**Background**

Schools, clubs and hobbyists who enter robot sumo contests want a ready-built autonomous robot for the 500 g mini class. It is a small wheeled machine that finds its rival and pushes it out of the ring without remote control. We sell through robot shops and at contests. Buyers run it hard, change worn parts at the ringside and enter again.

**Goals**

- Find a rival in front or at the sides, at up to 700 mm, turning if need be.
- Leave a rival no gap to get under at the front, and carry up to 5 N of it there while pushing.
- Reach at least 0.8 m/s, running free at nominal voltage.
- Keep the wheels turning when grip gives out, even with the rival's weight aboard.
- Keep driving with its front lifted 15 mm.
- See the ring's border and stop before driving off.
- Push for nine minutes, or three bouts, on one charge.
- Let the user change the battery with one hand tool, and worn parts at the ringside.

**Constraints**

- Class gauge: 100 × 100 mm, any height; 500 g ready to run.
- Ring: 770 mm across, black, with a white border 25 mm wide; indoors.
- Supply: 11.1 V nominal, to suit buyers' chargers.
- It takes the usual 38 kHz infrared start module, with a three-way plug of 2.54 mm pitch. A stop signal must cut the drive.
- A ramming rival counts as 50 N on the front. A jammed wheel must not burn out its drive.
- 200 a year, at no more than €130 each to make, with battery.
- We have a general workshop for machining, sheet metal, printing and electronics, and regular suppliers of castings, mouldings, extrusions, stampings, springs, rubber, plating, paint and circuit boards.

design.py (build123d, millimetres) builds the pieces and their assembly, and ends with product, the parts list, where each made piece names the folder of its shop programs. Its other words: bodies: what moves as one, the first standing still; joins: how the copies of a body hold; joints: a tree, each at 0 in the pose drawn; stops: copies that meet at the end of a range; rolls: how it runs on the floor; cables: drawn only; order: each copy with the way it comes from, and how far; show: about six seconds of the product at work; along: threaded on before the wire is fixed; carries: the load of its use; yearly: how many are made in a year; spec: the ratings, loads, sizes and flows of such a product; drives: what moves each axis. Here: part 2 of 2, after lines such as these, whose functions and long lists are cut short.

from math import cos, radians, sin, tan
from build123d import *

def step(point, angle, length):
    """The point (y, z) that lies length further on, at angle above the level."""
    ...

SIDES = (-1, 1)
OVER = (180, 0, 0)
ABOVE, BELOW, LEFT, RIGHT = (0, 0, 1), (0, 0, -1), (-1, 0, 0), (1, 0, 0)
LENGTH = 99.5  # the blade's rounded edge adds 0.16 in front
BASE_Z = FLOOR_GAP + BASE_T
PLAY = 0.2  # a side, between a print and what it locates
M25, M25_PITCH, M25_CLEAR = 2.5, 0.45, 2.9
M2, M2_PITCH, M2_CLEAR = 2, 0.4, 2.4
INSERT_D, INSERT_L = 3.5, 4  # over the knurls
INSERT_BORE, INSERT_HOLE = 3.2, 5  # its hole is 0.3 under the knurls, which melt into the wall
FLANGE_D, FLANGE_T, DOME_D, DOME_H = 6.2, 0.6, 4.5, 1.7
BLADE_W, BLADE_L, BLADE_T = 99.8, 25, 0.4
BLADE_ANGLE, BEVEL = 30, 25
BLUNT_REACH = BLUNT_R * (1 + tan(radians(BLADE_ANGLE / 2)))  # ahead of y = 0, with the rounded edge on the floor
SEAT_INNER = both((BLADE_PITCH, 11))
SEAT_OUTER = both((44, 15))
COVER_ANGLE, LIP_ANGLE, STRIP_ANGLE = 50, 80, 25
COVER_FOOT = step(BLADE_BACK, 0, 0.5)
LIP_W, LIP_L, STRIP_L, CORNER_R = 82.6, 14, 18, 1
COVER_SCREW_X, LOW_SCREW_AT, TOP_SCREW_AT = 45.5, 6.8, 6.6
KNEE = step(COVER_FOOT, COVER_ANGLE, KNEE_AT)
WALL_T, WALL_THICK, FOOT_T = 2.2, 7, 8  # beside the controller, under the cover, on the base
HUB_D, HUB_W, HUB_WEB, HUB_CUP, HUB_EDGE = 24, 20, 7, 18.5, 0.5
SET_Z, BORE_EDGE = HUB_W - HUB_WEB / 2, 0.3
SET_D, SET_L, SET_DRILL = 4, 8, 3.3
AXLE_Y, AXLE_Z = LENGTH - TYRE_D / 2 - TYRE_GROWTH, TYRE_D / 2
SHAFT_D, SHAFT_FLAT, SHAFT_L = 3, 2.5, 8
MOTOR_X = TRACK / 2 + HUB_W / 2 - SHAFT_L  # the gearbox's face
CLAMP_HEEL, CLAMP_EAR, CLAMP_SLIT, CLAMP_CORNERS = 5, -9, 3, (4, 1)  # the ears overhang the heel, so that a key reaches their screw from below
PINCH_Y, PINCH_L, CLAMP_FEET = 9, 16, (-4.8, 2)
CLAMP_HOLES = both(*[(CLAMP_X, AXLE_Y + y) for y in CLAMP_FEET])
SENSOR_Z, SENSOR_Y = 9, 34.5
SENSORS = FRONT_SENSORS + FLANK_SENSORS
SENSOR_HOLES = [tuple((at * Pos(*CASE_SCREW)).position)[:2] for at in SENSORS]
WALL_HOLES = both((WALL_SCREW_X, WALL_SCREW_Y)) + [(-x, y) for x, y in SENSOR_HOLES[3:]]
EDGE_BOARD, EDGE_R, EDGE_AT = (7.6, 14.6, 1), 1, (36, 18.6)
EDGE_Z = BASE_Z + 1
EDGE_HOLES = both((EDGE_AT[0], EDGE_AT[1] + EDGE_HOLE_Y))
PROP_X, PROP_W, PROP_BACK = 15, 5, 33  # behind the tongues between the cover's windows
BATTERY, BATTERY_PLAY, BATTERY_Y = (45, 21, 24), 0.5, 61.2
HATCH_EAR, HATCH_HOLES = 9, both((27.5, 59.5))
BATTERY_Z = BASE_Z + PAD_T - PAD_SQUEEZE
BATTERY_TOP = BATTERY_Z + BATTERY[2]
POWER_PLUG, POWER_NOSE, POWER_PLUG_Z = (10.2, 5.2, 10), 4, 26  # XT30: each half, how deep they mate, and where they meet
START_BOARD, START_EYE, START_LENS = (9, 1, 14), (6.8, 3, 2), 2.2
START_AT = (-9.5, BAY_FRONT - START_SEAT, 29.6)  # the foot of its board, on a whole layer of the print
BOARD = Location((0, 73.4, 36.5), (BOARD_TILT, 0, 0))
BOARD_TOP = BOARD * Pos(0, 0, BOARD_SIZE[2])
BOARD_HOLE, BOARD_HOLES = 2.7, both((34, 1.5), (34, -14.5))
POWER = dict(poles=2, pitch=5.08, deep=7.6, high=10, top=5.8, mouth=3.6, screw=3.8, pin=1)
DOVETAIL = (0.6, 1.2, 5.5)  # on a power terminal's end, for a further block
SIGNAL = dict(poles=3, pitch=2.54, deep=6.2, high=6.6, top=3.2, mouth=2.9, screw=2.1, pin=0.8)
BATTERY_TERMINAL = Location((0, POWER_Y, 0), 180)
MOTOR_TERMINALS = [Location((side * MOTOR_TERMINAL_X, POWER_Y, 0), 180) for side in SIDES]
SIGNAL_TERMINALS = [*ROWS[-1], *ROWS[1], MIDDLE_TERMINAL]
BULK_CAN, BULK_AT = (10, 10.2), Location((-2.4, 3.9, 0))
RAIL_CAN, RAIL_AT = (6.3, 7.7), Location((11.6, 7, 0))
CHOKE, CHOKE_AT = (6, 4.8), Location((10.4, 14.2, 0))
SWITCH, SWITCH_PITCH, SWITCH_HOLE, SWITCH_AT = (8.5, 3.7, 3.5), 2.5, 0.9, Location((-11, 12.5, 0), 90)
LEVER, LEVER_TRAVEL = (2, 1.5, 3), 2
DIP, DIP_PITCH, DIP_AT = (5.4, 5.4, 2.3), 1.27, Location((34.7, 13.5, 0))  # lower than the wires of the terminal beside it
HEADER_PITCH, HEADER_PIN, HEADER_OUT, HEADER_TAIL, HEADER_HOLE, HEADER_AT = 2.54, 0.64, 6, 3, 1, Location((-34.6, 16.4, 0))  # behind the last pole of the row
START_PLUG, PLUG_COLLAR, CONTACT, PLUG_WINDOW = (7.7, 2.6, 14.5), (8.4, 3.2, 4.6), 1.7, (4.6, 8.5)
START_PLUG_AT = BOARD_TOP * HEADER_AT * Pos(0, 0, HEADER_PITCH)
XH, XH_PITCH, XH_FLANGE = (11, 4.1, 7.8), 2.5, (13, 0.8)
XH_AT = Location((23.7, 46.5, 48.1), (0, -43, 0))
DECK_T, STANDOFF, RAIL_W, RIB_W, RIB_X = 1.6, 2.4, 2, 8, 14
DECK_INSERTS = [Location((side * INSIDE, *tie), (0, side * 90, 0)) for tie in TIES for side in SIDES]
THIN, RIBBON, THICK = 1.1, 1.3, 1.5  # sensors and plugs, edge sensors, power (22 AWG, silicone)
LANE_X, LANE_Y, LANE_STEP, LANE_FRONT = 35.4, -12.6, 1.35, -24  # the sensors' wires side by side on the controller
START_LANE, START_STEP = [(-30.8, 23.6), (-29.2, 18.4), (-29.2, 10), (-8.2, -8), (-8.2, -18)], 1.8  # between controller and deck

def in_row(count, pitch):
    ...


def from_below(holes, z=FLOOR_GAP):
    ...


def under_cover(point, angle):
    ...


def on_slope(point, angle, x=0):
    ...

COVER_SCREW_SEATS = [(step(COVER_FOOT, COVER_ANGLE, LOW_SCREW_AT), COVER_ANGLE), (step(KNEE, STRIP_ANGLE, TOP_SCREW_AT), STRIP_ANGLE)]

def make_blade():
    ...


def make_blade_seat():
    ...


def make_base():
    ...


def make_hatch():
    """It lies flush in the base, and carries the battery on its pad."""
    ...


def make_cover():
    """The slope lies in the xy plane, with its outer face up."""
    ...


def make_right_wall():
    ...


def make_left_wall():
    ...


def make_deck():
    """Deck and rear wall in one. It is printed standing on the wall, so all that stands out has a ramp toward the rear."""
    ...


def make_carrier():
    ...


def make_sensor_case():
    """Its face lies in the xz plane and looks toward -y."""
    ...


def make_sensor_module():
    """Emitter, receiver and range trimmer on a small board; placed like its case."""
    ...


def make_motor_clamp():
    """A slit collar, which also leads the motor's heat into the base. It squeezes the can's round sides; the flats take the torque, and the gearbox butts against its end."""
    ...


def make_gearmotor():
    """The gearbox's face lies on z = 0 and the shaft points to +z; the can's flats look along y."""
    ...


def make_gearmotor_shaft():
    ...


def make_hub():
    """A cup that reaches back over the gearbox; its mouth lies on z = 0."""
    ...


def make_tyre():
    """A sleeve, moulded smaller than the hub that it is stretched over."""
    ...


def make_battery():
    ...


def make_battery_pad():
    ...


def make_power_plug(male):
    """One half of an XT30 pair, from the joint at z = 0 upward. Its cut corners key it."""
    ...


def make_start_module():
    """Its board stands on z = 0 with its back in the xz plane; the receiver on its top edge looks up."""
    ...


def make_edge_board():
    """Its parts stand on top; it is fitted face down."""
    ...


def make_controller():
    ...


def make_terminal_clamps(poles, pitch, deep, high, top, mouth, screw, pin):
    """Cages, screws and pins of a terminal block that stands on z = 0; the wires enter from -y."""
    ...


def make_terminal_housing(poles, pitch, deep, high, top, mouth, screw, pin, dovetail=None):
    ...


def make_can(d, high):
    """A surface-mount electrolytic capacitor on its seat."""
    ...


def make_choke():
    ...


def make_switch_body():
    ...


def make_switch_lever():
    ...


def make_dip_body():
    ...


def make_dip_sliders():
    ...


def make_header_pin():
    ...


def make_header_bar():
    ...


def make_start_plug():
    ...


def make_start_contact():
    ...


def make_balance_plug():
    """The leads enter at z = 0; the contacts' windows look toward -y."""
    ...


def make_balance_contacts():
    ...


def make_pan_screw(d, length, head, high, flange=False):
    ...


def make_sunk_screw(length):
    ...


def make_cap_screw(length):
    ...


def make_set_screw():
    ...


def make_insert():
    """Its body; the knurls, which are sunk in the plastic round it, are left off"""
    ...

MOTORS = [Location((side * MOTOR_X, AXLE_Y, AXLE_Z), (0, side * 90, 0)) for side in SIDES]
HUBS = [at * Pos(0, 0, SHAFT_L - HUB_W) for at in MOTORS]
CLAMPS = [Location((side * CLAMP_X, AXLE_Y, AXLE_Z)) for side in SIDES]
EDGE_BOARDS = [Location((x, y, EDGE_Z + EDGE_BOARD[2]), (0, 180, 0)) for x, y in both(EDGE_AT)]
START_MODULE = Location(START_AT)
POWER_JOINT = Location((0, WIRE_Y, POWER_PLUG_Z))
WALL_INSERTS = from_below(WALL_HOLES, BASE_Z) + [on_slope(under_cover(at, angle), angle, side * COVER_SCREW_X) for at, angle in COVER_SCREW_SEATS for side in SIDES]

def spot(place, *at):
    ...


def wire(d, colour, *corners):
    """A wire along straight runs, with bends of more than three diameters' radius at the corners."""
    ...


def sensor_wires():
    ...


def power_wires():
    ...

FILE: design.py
def plug_wires():
    wires, front = [], BATTERY_Y - BATTERY[1] / 2 + 2
    for k, (x, colour) in enumerate(zip(in_row(4, XH_PITCH), ("black", "black", "black", "red"))):
        root = 9 + k * 1.6
        wires.append(wire(THIN, colour, spot(XH_AT, x, 0, 2), spot(XH_AT, x, 0, -4 - k * LANE_STEP), (root, front, BATTERY_TOP + 7 - k * LANE_STEP), (root, front, BATTERY_TOP)))
    for k, (x, colour) in enumerate(zip(in_row(3, HEADER_PITCH), ("brown", "red", "orange"))):  # ground, 5 V, run: behind the controller, then forward under it
        top, beside, under = START_PLUG[2] + 1.5, (k - 1) * START_STEP, -STANDOFF / 2
        lane = [spot(BOARD, x + beside, y, under) for x, y in START_LANE]
        pad = (lane[-1].X, START_AT[1] + START_BOARD[1], lane[-1].Z - 1)
        wires.append(wire(THIN, colour, spot(START_PLUG_AT, x, 0, sum(PLUG_WINDOW) / 2 + 0.5), spot(START_PLUG_AT, x, 0, top), spot(START_PLUG_AT, x - 0.5, 7.2, top), *lane, pad))
    return wires


if __name__ == "__main__":
    case, module, insert, hub, tyre = make_sensor_case(), make_sensor_module(), make_insert(), make_hub(), make_tyre()
    power_housing, power_clamps = make_terminal_housing(**POWER, dovetail=DOVETAIL), make_terminal_clamps(**POWER)
    signal_housing, signal_clamps = make_terminal_housing(**SIGNAL), make_terminal_clamps(**SIGNAL)
    sunk = {length: make_sunk_screw(length) for length in (5, 6, 12)}
    cover_screw, board_screw, edge_screw = make_pan_screw(M25, 5, DOME_D, FLANGE_T + DOME_H, flange=True), make_pan_screw(M25, 5, 5, 2.1), make_pan_screw(M2, 4, 4, 1.6)
    assembly = Compound(children=[
        Location() * make_base(),  # Base-1
        Location() * make_blade_seat(),  # Blade seat-1
        on_slope((0, 0), BLADE_ANGLE) * make_blade(),  # Blade-1
        on_slope(under_cover(COVER_FOOT, COVER_ANGLE), COVER_ANGLE) * make_cover(),  # Cover-1
        Location() * make_left_wall(),  # Left wall-1
        Location() * make_right_wall(),  # Right wall-1
        Location() * make_deck(),  # Deck-1
        Location() * make_carrier(),  # Sensor carrier-1
        *[at * case for at in SENSORS],  # Sensor case
        *[at * module for at in SENSORS],  # Opponent sensor
        *[at * make_edge_board() for at in EDGE_BOARDS],  # Edge board
        *[at * make_motor_clamp() for at in CLAMPS],  # Motor clamp
        *[at * make_gearmotor() for at in MOTORS],  # Gearmotor
        *[at * make_gearmotor_shaft() for at in MOTORS],  # Gearmotor shaft
        *[at * hub for at in HUBS],  # Hub
        *[at * Pos(0, 0, HUB_W / 2) * tyre for at in HUBS],  # Tyre
        *[at * Location((SHAFT_FLAT - SHAFT_D / 2 + SET_L, 0, SET_Z), (0, 90, 0)) * make_set_screw() for at in HUBS],  # Set screw
        Location() * make_hatch(),  # Battery hatch-1
        Pos(0, BATTERY_Y, BASE_Z) * make_battery_pad(),  # Battery pad-1
        Pos(0, BATTERY_Y, BATTERY_Z) * make_battery(),  # Battery-1
        POWER_JOINT * make_power_plug(male=False),  # Battery socket-1
        POWER_JOINT * Rot(OVER) * make_power_plug(male=True),  # Battery plug-1
        XH_AT * make_balance_plug(),  # Balance plug-1
        XH_AT * make_balance_contacts(),  # Balance contacts-1
        START_MODULE * make_start_module(),  # Start module-1
        BOARD * make_controller(),  # Controller-1
        BOARD_TOP * BATTERY_TERMINAL * power_housing,  # Battery terminal-1
        BOARD_TOP * BATTERY_TERMINAL * power_clamps,  # Battery terminal clamps-1
        *[BOARD_TOP * at * power_housing for at in MOTOR_TERMINALS],  # Motor terminal
        *[BOARD_TOP * at * power_clamps for at in MOTOR_TERMINALS],  # Motor terminal clamps
        *[BOARD_TOP * at * signal_housing for at in SIGNAL_TERMINALS],  # Sensor terminal
        *[BOARD_TOP * at * signal_clamps for at in SIGNAL_TERMINALS],  # Sensor terminal clamps
        BOARD_TOP * BULK_AT * make_can(*BULK_CAN),  # Bulk capacitor-1
        BOARD_TOP * RAIL_AT * make_can(*RAIL_CAN),  # Rail capacitor-1
        BOARD_TOP * CHOKE_AT * make_choke(),  # Choke-1
        BOARD_TOP * SWITCH_AT * make_switch_body(),  # Power switch-1
        BOARD_TOP * SWITCH_AT * make_switch_lever(),  # Power switch lever-1
        BOARD_TOP * DIP_AT * make_dip_body(),  # Tactic switch-1
        BOARD_TOP * DIP_AT * make_dip_sliders(),  # Tactic sliders-1
        BOARD_TOP * HEADER_AT * make_header_bar(),  # Start header-1
        *[BOARD_TOP * HEADER_AT * Pos(x, 0) * make_header_pin() for x in in_row(3, HEADER_PITCH)],  # Start header pin
        START_PLUG_AT * make_start_plug(),  # Start plug-1
        *[START_PLUG_AT * Pos(x, 0) * make_start_contact() for x in in_row(3, HEADER_PITCH)],  # Start contact
        *[on_slope(at, angle, side * COVER_SCREW_X) * cover_screw for at, angle in COVER_SCREW_SEATS for side in SIDES],  # Cover screw
        *[BOARD_TOP * Pos(hole) * board_screw for hole in BOARD_HOLES],  # Board screw
        *[Pos(x, y, EDGE_Z + EDGE_BOARD[2]) * edge_screw for x, y in EDGE_HOLES],  # Edge screw
        *[at * sunk[5] for at in from_below(SEAT_INNER)],  # Seat screw
        *[at * sunk[6] for at in from_below(SEAT_OUTER + WALL_HOLES + CLAMP_HOLES)],  # Base screw
        *[at * sunk[6] for at in from_below(HATCH_HOLES)],  # Hatch screw
        *[at * Pos(0, 0, WALL_T) * sunk[6] for at in DECK_INSERTS],  # Wall screw
        *[at * sunk[12] for at in from_below(SENSOR_HOLES)],  # Sensor screw
        *[at * Location((0, PINCH_Y, CLAMP_EAR), OVER) * make_cap_screw(PINCH_L) for at in CLAMPS],  # Clamp screw
        *[at * insert for at in WALL_INSERTS],  # Wall insert
        *[at * insert for at in DECK_INSERTS + [BOARD * Pos(hole) for hole in BOARD_HOLES]],  # Deck insert
        *[at * insert for at in from_below(SENSOR_HOLES, SENSOR_Z)],  # Case insert
        *[at * insert for at in from_below(HATCH_HOLES, BASE_Z)],  # Carrier insert
    ])


def copies(name, *numbers):
    return [f"{name}-{k}" for k in numbers]


def made(folder, material, finish):
    return {"folder": folder, "material": material, "finish": finish}


def bought(name, material, finish, grams):
    return {"bought": name, "material": material, "finish": finish, "grams": grams}


GEARMOTOR = "DC gear motor 16 mm, 12 V, spur gearbox 30:1, 3 mm D shaft; on 11.1 V: 550 rpm, 0.1 N m rated, 0.29 N m and 2.5 A at stall"
GREEN_TERMINAL = "terminal block, green, 2 poles, pcb 5.08 mm, 10 A"
BLACK_TERMINAL = "terminal block, black, 2 poles, pcb 5.08 mm, 10 A"
SMALL_TERMINAL = "terminal block, green, 3 poles, pcb 2.54 mm, 6 A"
SLIDE_SWITCH = "slide switch SPDT, 8.5 x 3.7, 2 mm travel, lever 3"
DIP_SWITCH = "DIP switch, 3 ways, 1.27 mm pitch, surface mount"
PIN_HEADER = "male header, 3 square pins, 2.54 mm pitch"
SERVO_PLUG = "crimp plug 1x3, 2.54 mm pitch"
BALANCE_PLUG = "balance plug JST XH, 4 ways"
HEAT_SET = f"knurled heat-set insert M{M25} x {INSERT_L}, {INSERT_D} over the knurls, for a {INSERT_BORE} hole"
BLACK_PRINT, BLACK_POWDER, GREEN = ("PETG", "#1b1b1d plastic"), "#2c2c2e paint", "#4fae45 plastic"
WALL_OF = {1: "Left wall-1", 0: "Right wall-1"}
BOARD_UP = tuple(Plane(BOARD).z_dir)
ON_BOARD = [["Battery terminal-1", "Battery terminal clamps-1"], *[[f"Motor terminal-{k}", f"Motor terminal clamps-{k}"] for k in (1, 2)],
            *[[f"Sensor terminal-{k}", f"Sensor terminal clamps-{k}"] for k in range(1, len(SIGNAL_TERMINALS) + 1)],
            ["Tactic sliders-1", "Tactic switch-1"], ["Power switch lever-1", "Power switch-1"],
            ["Bulk capacitor-1"], ["Rail capacitor-1"], ["Choke-1"]]


def put(names, way, travel=40):
    return {"put": names, "from": list(way), "travel": travel}


def normal(angle):
    return (0, *step((0, 0), angle + 90, 1))


def sensor_group(k):
    return {"group": f"sensor {k}", "steps": [{"put": [f"Sensor case-{k}"]}, put([f"Case insert-{k}"], BELOW, 10), put([f"Opponent sensor-{k}"], Plane(SENSORS[k - 1]).y_dir, 15)]}


def wall_group(k):
    return {"group": f"wall {k}", "steps": [{"put": [WALL_OF[k % 2]]}, put(copies("Wall insert", k, 5 - k), BELOW, 10),
                                            put([f"Wall insert-{k + 4}"], normal(COVER_ANGLE), 10), put([f"Wall insert-{k + 6}"], normal(STRIP_ANGLE), 10)]}


product = {
    "name": "Mini sumo robot",
    "yearly": 200,
    "pieces": {
        "Base": made("base", "mild steel S235", BLACK_POWDER),
        "Blade seat": made("blade_seat", "mild steel S235", BLACK_POWDER),
        "Blade": made("blade", "stainless spring steel 301", "stainless steel"),
        "Cover": made("cover", "steel DC01", BLACK_POWDER),
        "Left wall": made("left_wall", *BLACK_PRINT),
        "Right wall": made("right_wall", *BLACK_PRINT),
        "Deck": made("deck", *BLACK_PRINT),
        "Sensor carrier": made("sensor_carrier", *BLACK_PRINT),
        "Sensor case": made("sensor_case", *BLACK_PRINT),
        "Battery hatch": made("battery_hatch", *BLACK_PRINT),
        "Motor clamp": made("motor_clamp", "aluminium 6061-T6", "aluminium"),
        "Hub": made("hub", "free-cutting steel 11SMnPb30", "nickel"),
        "Tyre": made("tyre", "silicone", "black rubber"),
        "Battery pad": made("battery_pad", "foam", "dark grey foam"),
        "Controller": made("controller", "FR4", "black plastic"),
        "Edge board": made("edge_board", "FR4", "black plastic"),
        "Gearmotor": bought(GEARMOTOR, "steel", "zinc steel", 25),
        "Gearmotor shaft": bought(GEARMOTOR, "steel", "steel", 1),
        "Opponent sensor": bought("infrared proximity sensor module, 5 V 15 mA, digital output, 400 to 800 mm", "FR4", "black plastic", 1),
        "Start module": bought("infrared start and stop module, 38 kHz, 5 V 5 mA", "FR4", "black plastic", 1),
        "Battery": bought("lithium polymer pack 3S, 11.1 V, 450 mAh, 45C, with leads", "lithium polymer", "#2a3550 plastic", 40),
        "Battery socket": bought("XT30 connector, controller's half, 15 A", "PA6", "yellow plastic", 1),
        "Battery plug": bought("XT30 connector, battery's half, 15 A", "PA6", "yellow plastic", 1),
        "Balance plug": bought(BALANCE_PLUG, "PA6", "#f1e9dc plastic", 0.2),
        "Balance contacts": bought(BALANCE_PLUG, "phosphor bronze", "tin", 0.2),
        "Battery terminal": bought(GREEN_TERMINAL, "PA6", GREEN, 0.5),
        "Battery terminal clamps": bought(GREEN_TERMINAL, "brass", "tin", 1.2),
        "Motor terminal": bought(BLACK_TERMINAL, "PA6", "black plastic", 0.5),
        "Motor terminal clamps": bought(BLACK_TERMINAL, "brass", "tin", 1.2),
        "Sensor terminal": bought(SMALL_TERMINAL, "PA6", GREEN, 0.25),
        "Sensor terminal clamps": bought(SMALL_TERMINAL, "brass", "tin", 0.5),
        "Bulk capacitor": bought("electrolytic capacitor 100 uF 50 V, 10 x 10.2, surface mount", "aluminium", "aluminium", 1.2),
        "Rail capacitor": bought("electrolytic capacitor 100 uF 16 V, 6.3 x 7.7, surface mount", "aluminium", "aluminium", 0.4),
        "Choke": bought("power inductor 4.7 uH 3 A, 6 x 6, surface mount", "ferrite", "#262626 plastic", 0.6),
        "Power switch": bought(SLIDE_SWITCH, "zinc steel", "zinc steel", 0.24),
        "Power switch lever": bought(SLIDE_SWITCH, "pom", "black plastic", 0.04),
        "Tactic switch": bought(DIP_SWITCH, "PBT-GF30", "#33333a plastic", 0.12),
        "Tactic sliders": bought(DIP_SWITCH, "pom", "white plastic", 0.002),
        "Start header": bought(PIN_HEADER, "PBT-GF30", "black plastic", 0.06),
        "Start header pin": bought(PIN_HEADER, "brass", "gold", 0.04),
        "Start plug": bought(SERVO_PLUG, "PA6", "black plastic", 0.2),
        "Start contact": bought(SERVO_PLUG, "brass", "gold", 0.07),
        "Cover screw": {**bought("pan head flange screw M2.5x5, cross recess", "steel", "blackened steel", 0.5),
                        "threads": [{"male": True, "d": M25, "pitch": M25_PITCH, "from": [0, 0, 0], "to": [0, 0, -5]}]},
        # Every screw has a nylon locking patch, which the standard names leave out
        "Board screw": {"bought": "ISO7045 M2.5x5", "finish": "blackened steel"},
        "Edge screw": {"bought": "ISO7045 M2x4", "finish": "blackened steel"},
        "Seat screw": {"bought": "ISO10642 M2.5x5", "finish": "blackened steel"},
        "Base screw": {"bought": "ISO10642 M2.5x6", "finish": "blackened steel"},
        "Wall screw": {"bought": "ISO10642 M2.5x6", "finish": "blackened steel"},
        "Sensor screw": {"bought": "ISO10642 M2.5x12", "finish": "blackened steel"},
        "Hatch screw": {"bought": "ISO10642 M2.5x6", "finish": "blackened steel"},
        "Clamp screw": {"bought": "ISO4762 M2.5x16", "finish": "blackened steel"},
        "Set screw": {"bought": "ISO4026 M4x8", "finish": "blackened steel"},
        **{f"{owner} insert": {**bought(HEAT_SET, "brass", "brass", 0.14), "threads": [{"male": False, "d": M25, "pitch": M25_PITCH, "from": [0, 0, 0], "to": [0, 0, -INSERT_L]}]}
           for owner in ("Wall", "Deck", "Case", "Carrier")},
    },
    "bodies": {
        "chassis": ["Base-1"],
        **{wheel: [f"{name}-{k}" for name in ("Gearmotor shaft", "Hub", "Tyre", "Set screw")] for k, wheel in ((1, "left wheel"), (2, "right wheel"))},
        "switch lever": ["Power switch lever-1"],
    },
    "joins": [
        ["Blade-1", "Blade seat-1", "glue"],  # acrylic transfer tape, so that a worn blade peels off
        ["Battery pad-1", "Battery hatch-1", "glue"],  # self-adhesive
        ["Start module-1", "Sensor carrier-1", "glue"],
        *[[f"Gearmotor-{k}", f"Motor clamp-{k}", "clamp"] for k in (1, 2)],
        ["Battery socket-1", "Deck-1", "glue"],
        ["Battery plug-1", "Battery socket-1", "press"],  # held by its split pins, and pulled by hand
        *[[f"Start contact-{k}", f"Start header pin-{k}", "press"] for k in (1, 2, 3)],  # spring contacts, pulled by hand
        *[[pin, "Controller-1", "solder"] for pin in copies("Start header pin", 1, 2, 3)],
        *[[f"Opponent sensor-{k}", f"Sensor case-{k}", "glue"] for k in range(1, 6)],
        *[[f"Tyre-{k}", f"Hub-{k}", "press"] for k in (1, 2)],  # stretched on, and rolled back to reach the set screw
        *[[unit[-1], "Controller-1", "solder"] for unit in ON_BOARD],
        # The inserts are melted in, and hold by their knurls
        *[[f"Wall insert-{k}", WALL_OF[(k + (k in (3, 4))) % 2], "press"] for k in range(1, 9)],
        *[[f"Deck insert-{k}", "Deck-1", "press"] for k in range(1, 9)],
        *[[f"Case insert-{k}", f"Sensor case-{k}", "press"] for k in range(1, 6)],
        *[[f"Carrier insert-{k}", "Sensor carrier-1", "press"] for k in (1, 2)],
    ],
    "joints": [
        *[{"name": wheel, "type": "hinge", "on": "chassis", "moves": wheel, "at": [side * MOTOR_X, AXLE_Y, AXLE_Z], "axis": [1, 0, 0]} for side, wheel in zip(SIDES, ("left wheel", "right wheel"))],
        {"name": "power", "type": "slide", "on": "chassis", "moves": "switch lever", "at": spot(BOARD_TOP * SWITCH_AT, 0, 0, SWITCH[2]), "axis": Plane(BOARD).y_dir, "range": [0, LEVER_TRAVEL]},
    ],
    "stops": [{"joint": "power", "at": end, "between": ["Power switch lever-1", "Power switch-1"]} for end in (0, LEVER_TRAVEL)],
    "drives": [{"joint": wheel, "by": [f"Gearmotor-{k}", f"Gearmotor shaft-{k}"], "rated": 0.1, "peak": 0.29, "speed": 550 * 6} for k, wheel in ((1, "left wheel"), (2, "right wheel"))],
    "rolls": {"along": [0, -1, 0], "wheels": [["left wheel", "Tyre-1"], ["right wheel", "Tyre-2"]]},
    # Battery rail, 11.1 V (9.6 to 12.6), 2 A pushing and 5 A stalled: pack, XT30, green terminal, 8 A slow fuse, reverse-polarity and latch MOSFETs, both bridges.
    #   Each gearmotor: an H-bridge of four MOSFETs (3 A, 6 A peak, with dead time in the gates), a resettable fuse, its black terminal, a red and a black lead.
    #   That fuse holds the 1 A of pushing, and opens within 10 s on a jammed wheel. The bridges brake by shorting; there are no encoders.
    # 5 V rail, 2 A, from the step-down converter: microcontroller and sensors, 0.2 A in all.
    #   Five opponent sensors (digital inputs) and two edge sensors (analogue inputs): black, red and white wires to a green three-way terminal each.
    #   Start module: brown, red and orange wires to the header. Its run signal enables both bridges, so a stop or a lost plug cuts the drives whatever the program does.
    #   USB socket, for programming: its two data lines pass a TVS array on their way to the serial chip; it draws no power from the host.
    # The slide switch sets and clears the latch, and so cuts everything. Under 9.6 V the converter shuts down and the bridges stop; the flat pack then gives about 1.8 mA.
    # The pack is unplugged from behind, and comes out through the hatch to be charged.
    "cables": sensor_wires() + power_wires() + plug_wires(),
    "order": [
        {"put": ["Base-1"]},
        {"group": "carrier", "steps": [{"put": ["Sensor carrier-1"]}, put(copies("Carrier insert", 1, 2), BELOW, 10), put(["Start module-1"], (0, 1, 0), 30)]},
        put(["@carrier"], ABOVE),
        *[sensor_group(k) for k in range(1, 6)],
        *[put([f"@sensor {k}"], ABOVE) for k in (1, 2, 3)],
        put(copies("Sensor screw", 1, 2, 3), BELOW),
        put(copies("Edge board", 1, 2), ABOVE),
        put(copies("Edge screw", 1, 2), ABOVE),
        put(["Blade seat-1"], ABOVE),
        put(copies("Seat screw", 1, 2) + copies("Base screw", 1, 2), BELOW),
        put(copies("Motor clamp", 1, 2), ABOVE),
        put(copies("Base screw", 7, 8, 9, 10), BELOW),
        *[put([f"Gearmotor-{k}", f"Gearmotor shaft-{k}"], out, 50) for k, out in ((1, LEFT), (2, RIGHT))],
        put(copies("Clamp screw", 1, 2), BELOW),  # 0.3 N m; wheel and motor also come out of the finished robot this way
        *[entry for k, out in ((1, LEFT), (2, RIGHT)) for entry in (put([f"Hub-{k}"], out), put([f"Set screw-{k}"], Plane(HUBS[k - 1]).x_dir), put([f"Tyre-{k}"], out))],
        *[wall_group(k) for k in (1, 2)],
        put(["@wall 1"], LEFT), put(["@wall 2"], RIGHT),
        put(copies("Base screw", 3, 4, 5, 6), BELOW),
        put(["@sensor 4"], LEFT), put(["@sensor 5"], RIGHT),
        put(copies("Sensor screw", 4, 5), BELOW),
        {"group": "deck", "steps": [{"put": ["Deck-1"]}, put(copies("Deck insert", 1, 3), LEFT, 10), put(copies("Deck insert", 2, 4), RIGHT, 10),
                                    put(copies("Deck insert", 5, 6, 7, 8), BOARD_UP, 10), put(["Battery socket-1"], BELOW, 20)]},
        put(["@deck"], ABOVE, 60),
        put(copies("Wall screw", 1, 3), LEFT), put(copies("Wall screw", 2, 4), RIGHT),
        {"group": "controller", "steps": [{"put": ["Controller-1"]}, *[put(unit, BOARD_UP, 20) for unit in ON_BOARD],
                                          put(["Start header-1", *copies("Start header pin", 1, 2, 3)], BOARD_UP, 20)]},
        put(["@controller"], BOARD_UP),  # over the start module's lead; the terminals are wired in place
        put(copies("Board screw", 1, 2, 3, 4), BOARD_UP),
        put(["Start plug-1", *copies("Start contact", 1, 2, 3)], BOARD_UP),
        put(["Cover-1"], normal((COVER_ANGLE + STRIP_ANGLE) / 2)),
        put(copies("Cover screw", 1, 2), normal(COVER_ANGLE)), put(copies("Cover screw", 3, 4), normal(STRIP_ANGLE)),
        # The pack goes in last, its plugs first: the white one up behind the lip, the yellow one back between the motors. Two screws change it.
        put(["Battery-1"], BELOW),
        put(["Balance plug-1", "Balance contacts-1"], ABOVE),
        {"group": "hatch", "steps": [{"put": ["Battery hatch-1"]}, put(["Battery pad-1"], ABOVE, 10)]},
        put(["@hatch"], BELOW),
        put(copies("Hatch screw", 1, 2), BELOW),
        {"put": ["Battery plug-1"], "path": [[0, 0, -POWER_NOSE - PLAY], [0, 20, 0]]},
        put(["Blade-1"], normal(BLADE_ANGLE)),
    ],
    "show": [
        {"move": {"power": LEVER_TRAVEL}, "seconds": 0.5},
        {"move": {"roll": 60}, "seconds": 1.5},
        {"move": {"roll": 160}, "seconds": 0.8},
        {"move": {"roll": 0}, "seconds": 1.5},
        {"move": {"left wheel": 360, "right wheel": -360}, "seconds": 1.5},
    ],
    "carries": [{"on": ["Blade-1"], "newtons": 5}],  # a rival of 500 g
    "spec": {"size": [BLADE_W, LENGTH + BLUNT_REACH, None], "grams": 493, "volts": 11.1,
             "loads": [{"on": "Cover-1", "newtons": 50, "way": normal(COVER_ANGLE + 180), "at": [PROP_X, *step(COVER_FOOT, COVER_ANGLE, 3)]},  # a rival rams a tongue
                       {"on": "Cover-1", "newtons": 50, "way": [0, 1, 0], "at": [0, *step(KNEE, LIP_ANGLE, LIP_L / 2)]},  # or the lip
                       *[{"joint": wheel, "newton_metres": 0.29} for wheel in ("left wheel", "right wheel")]]},
}
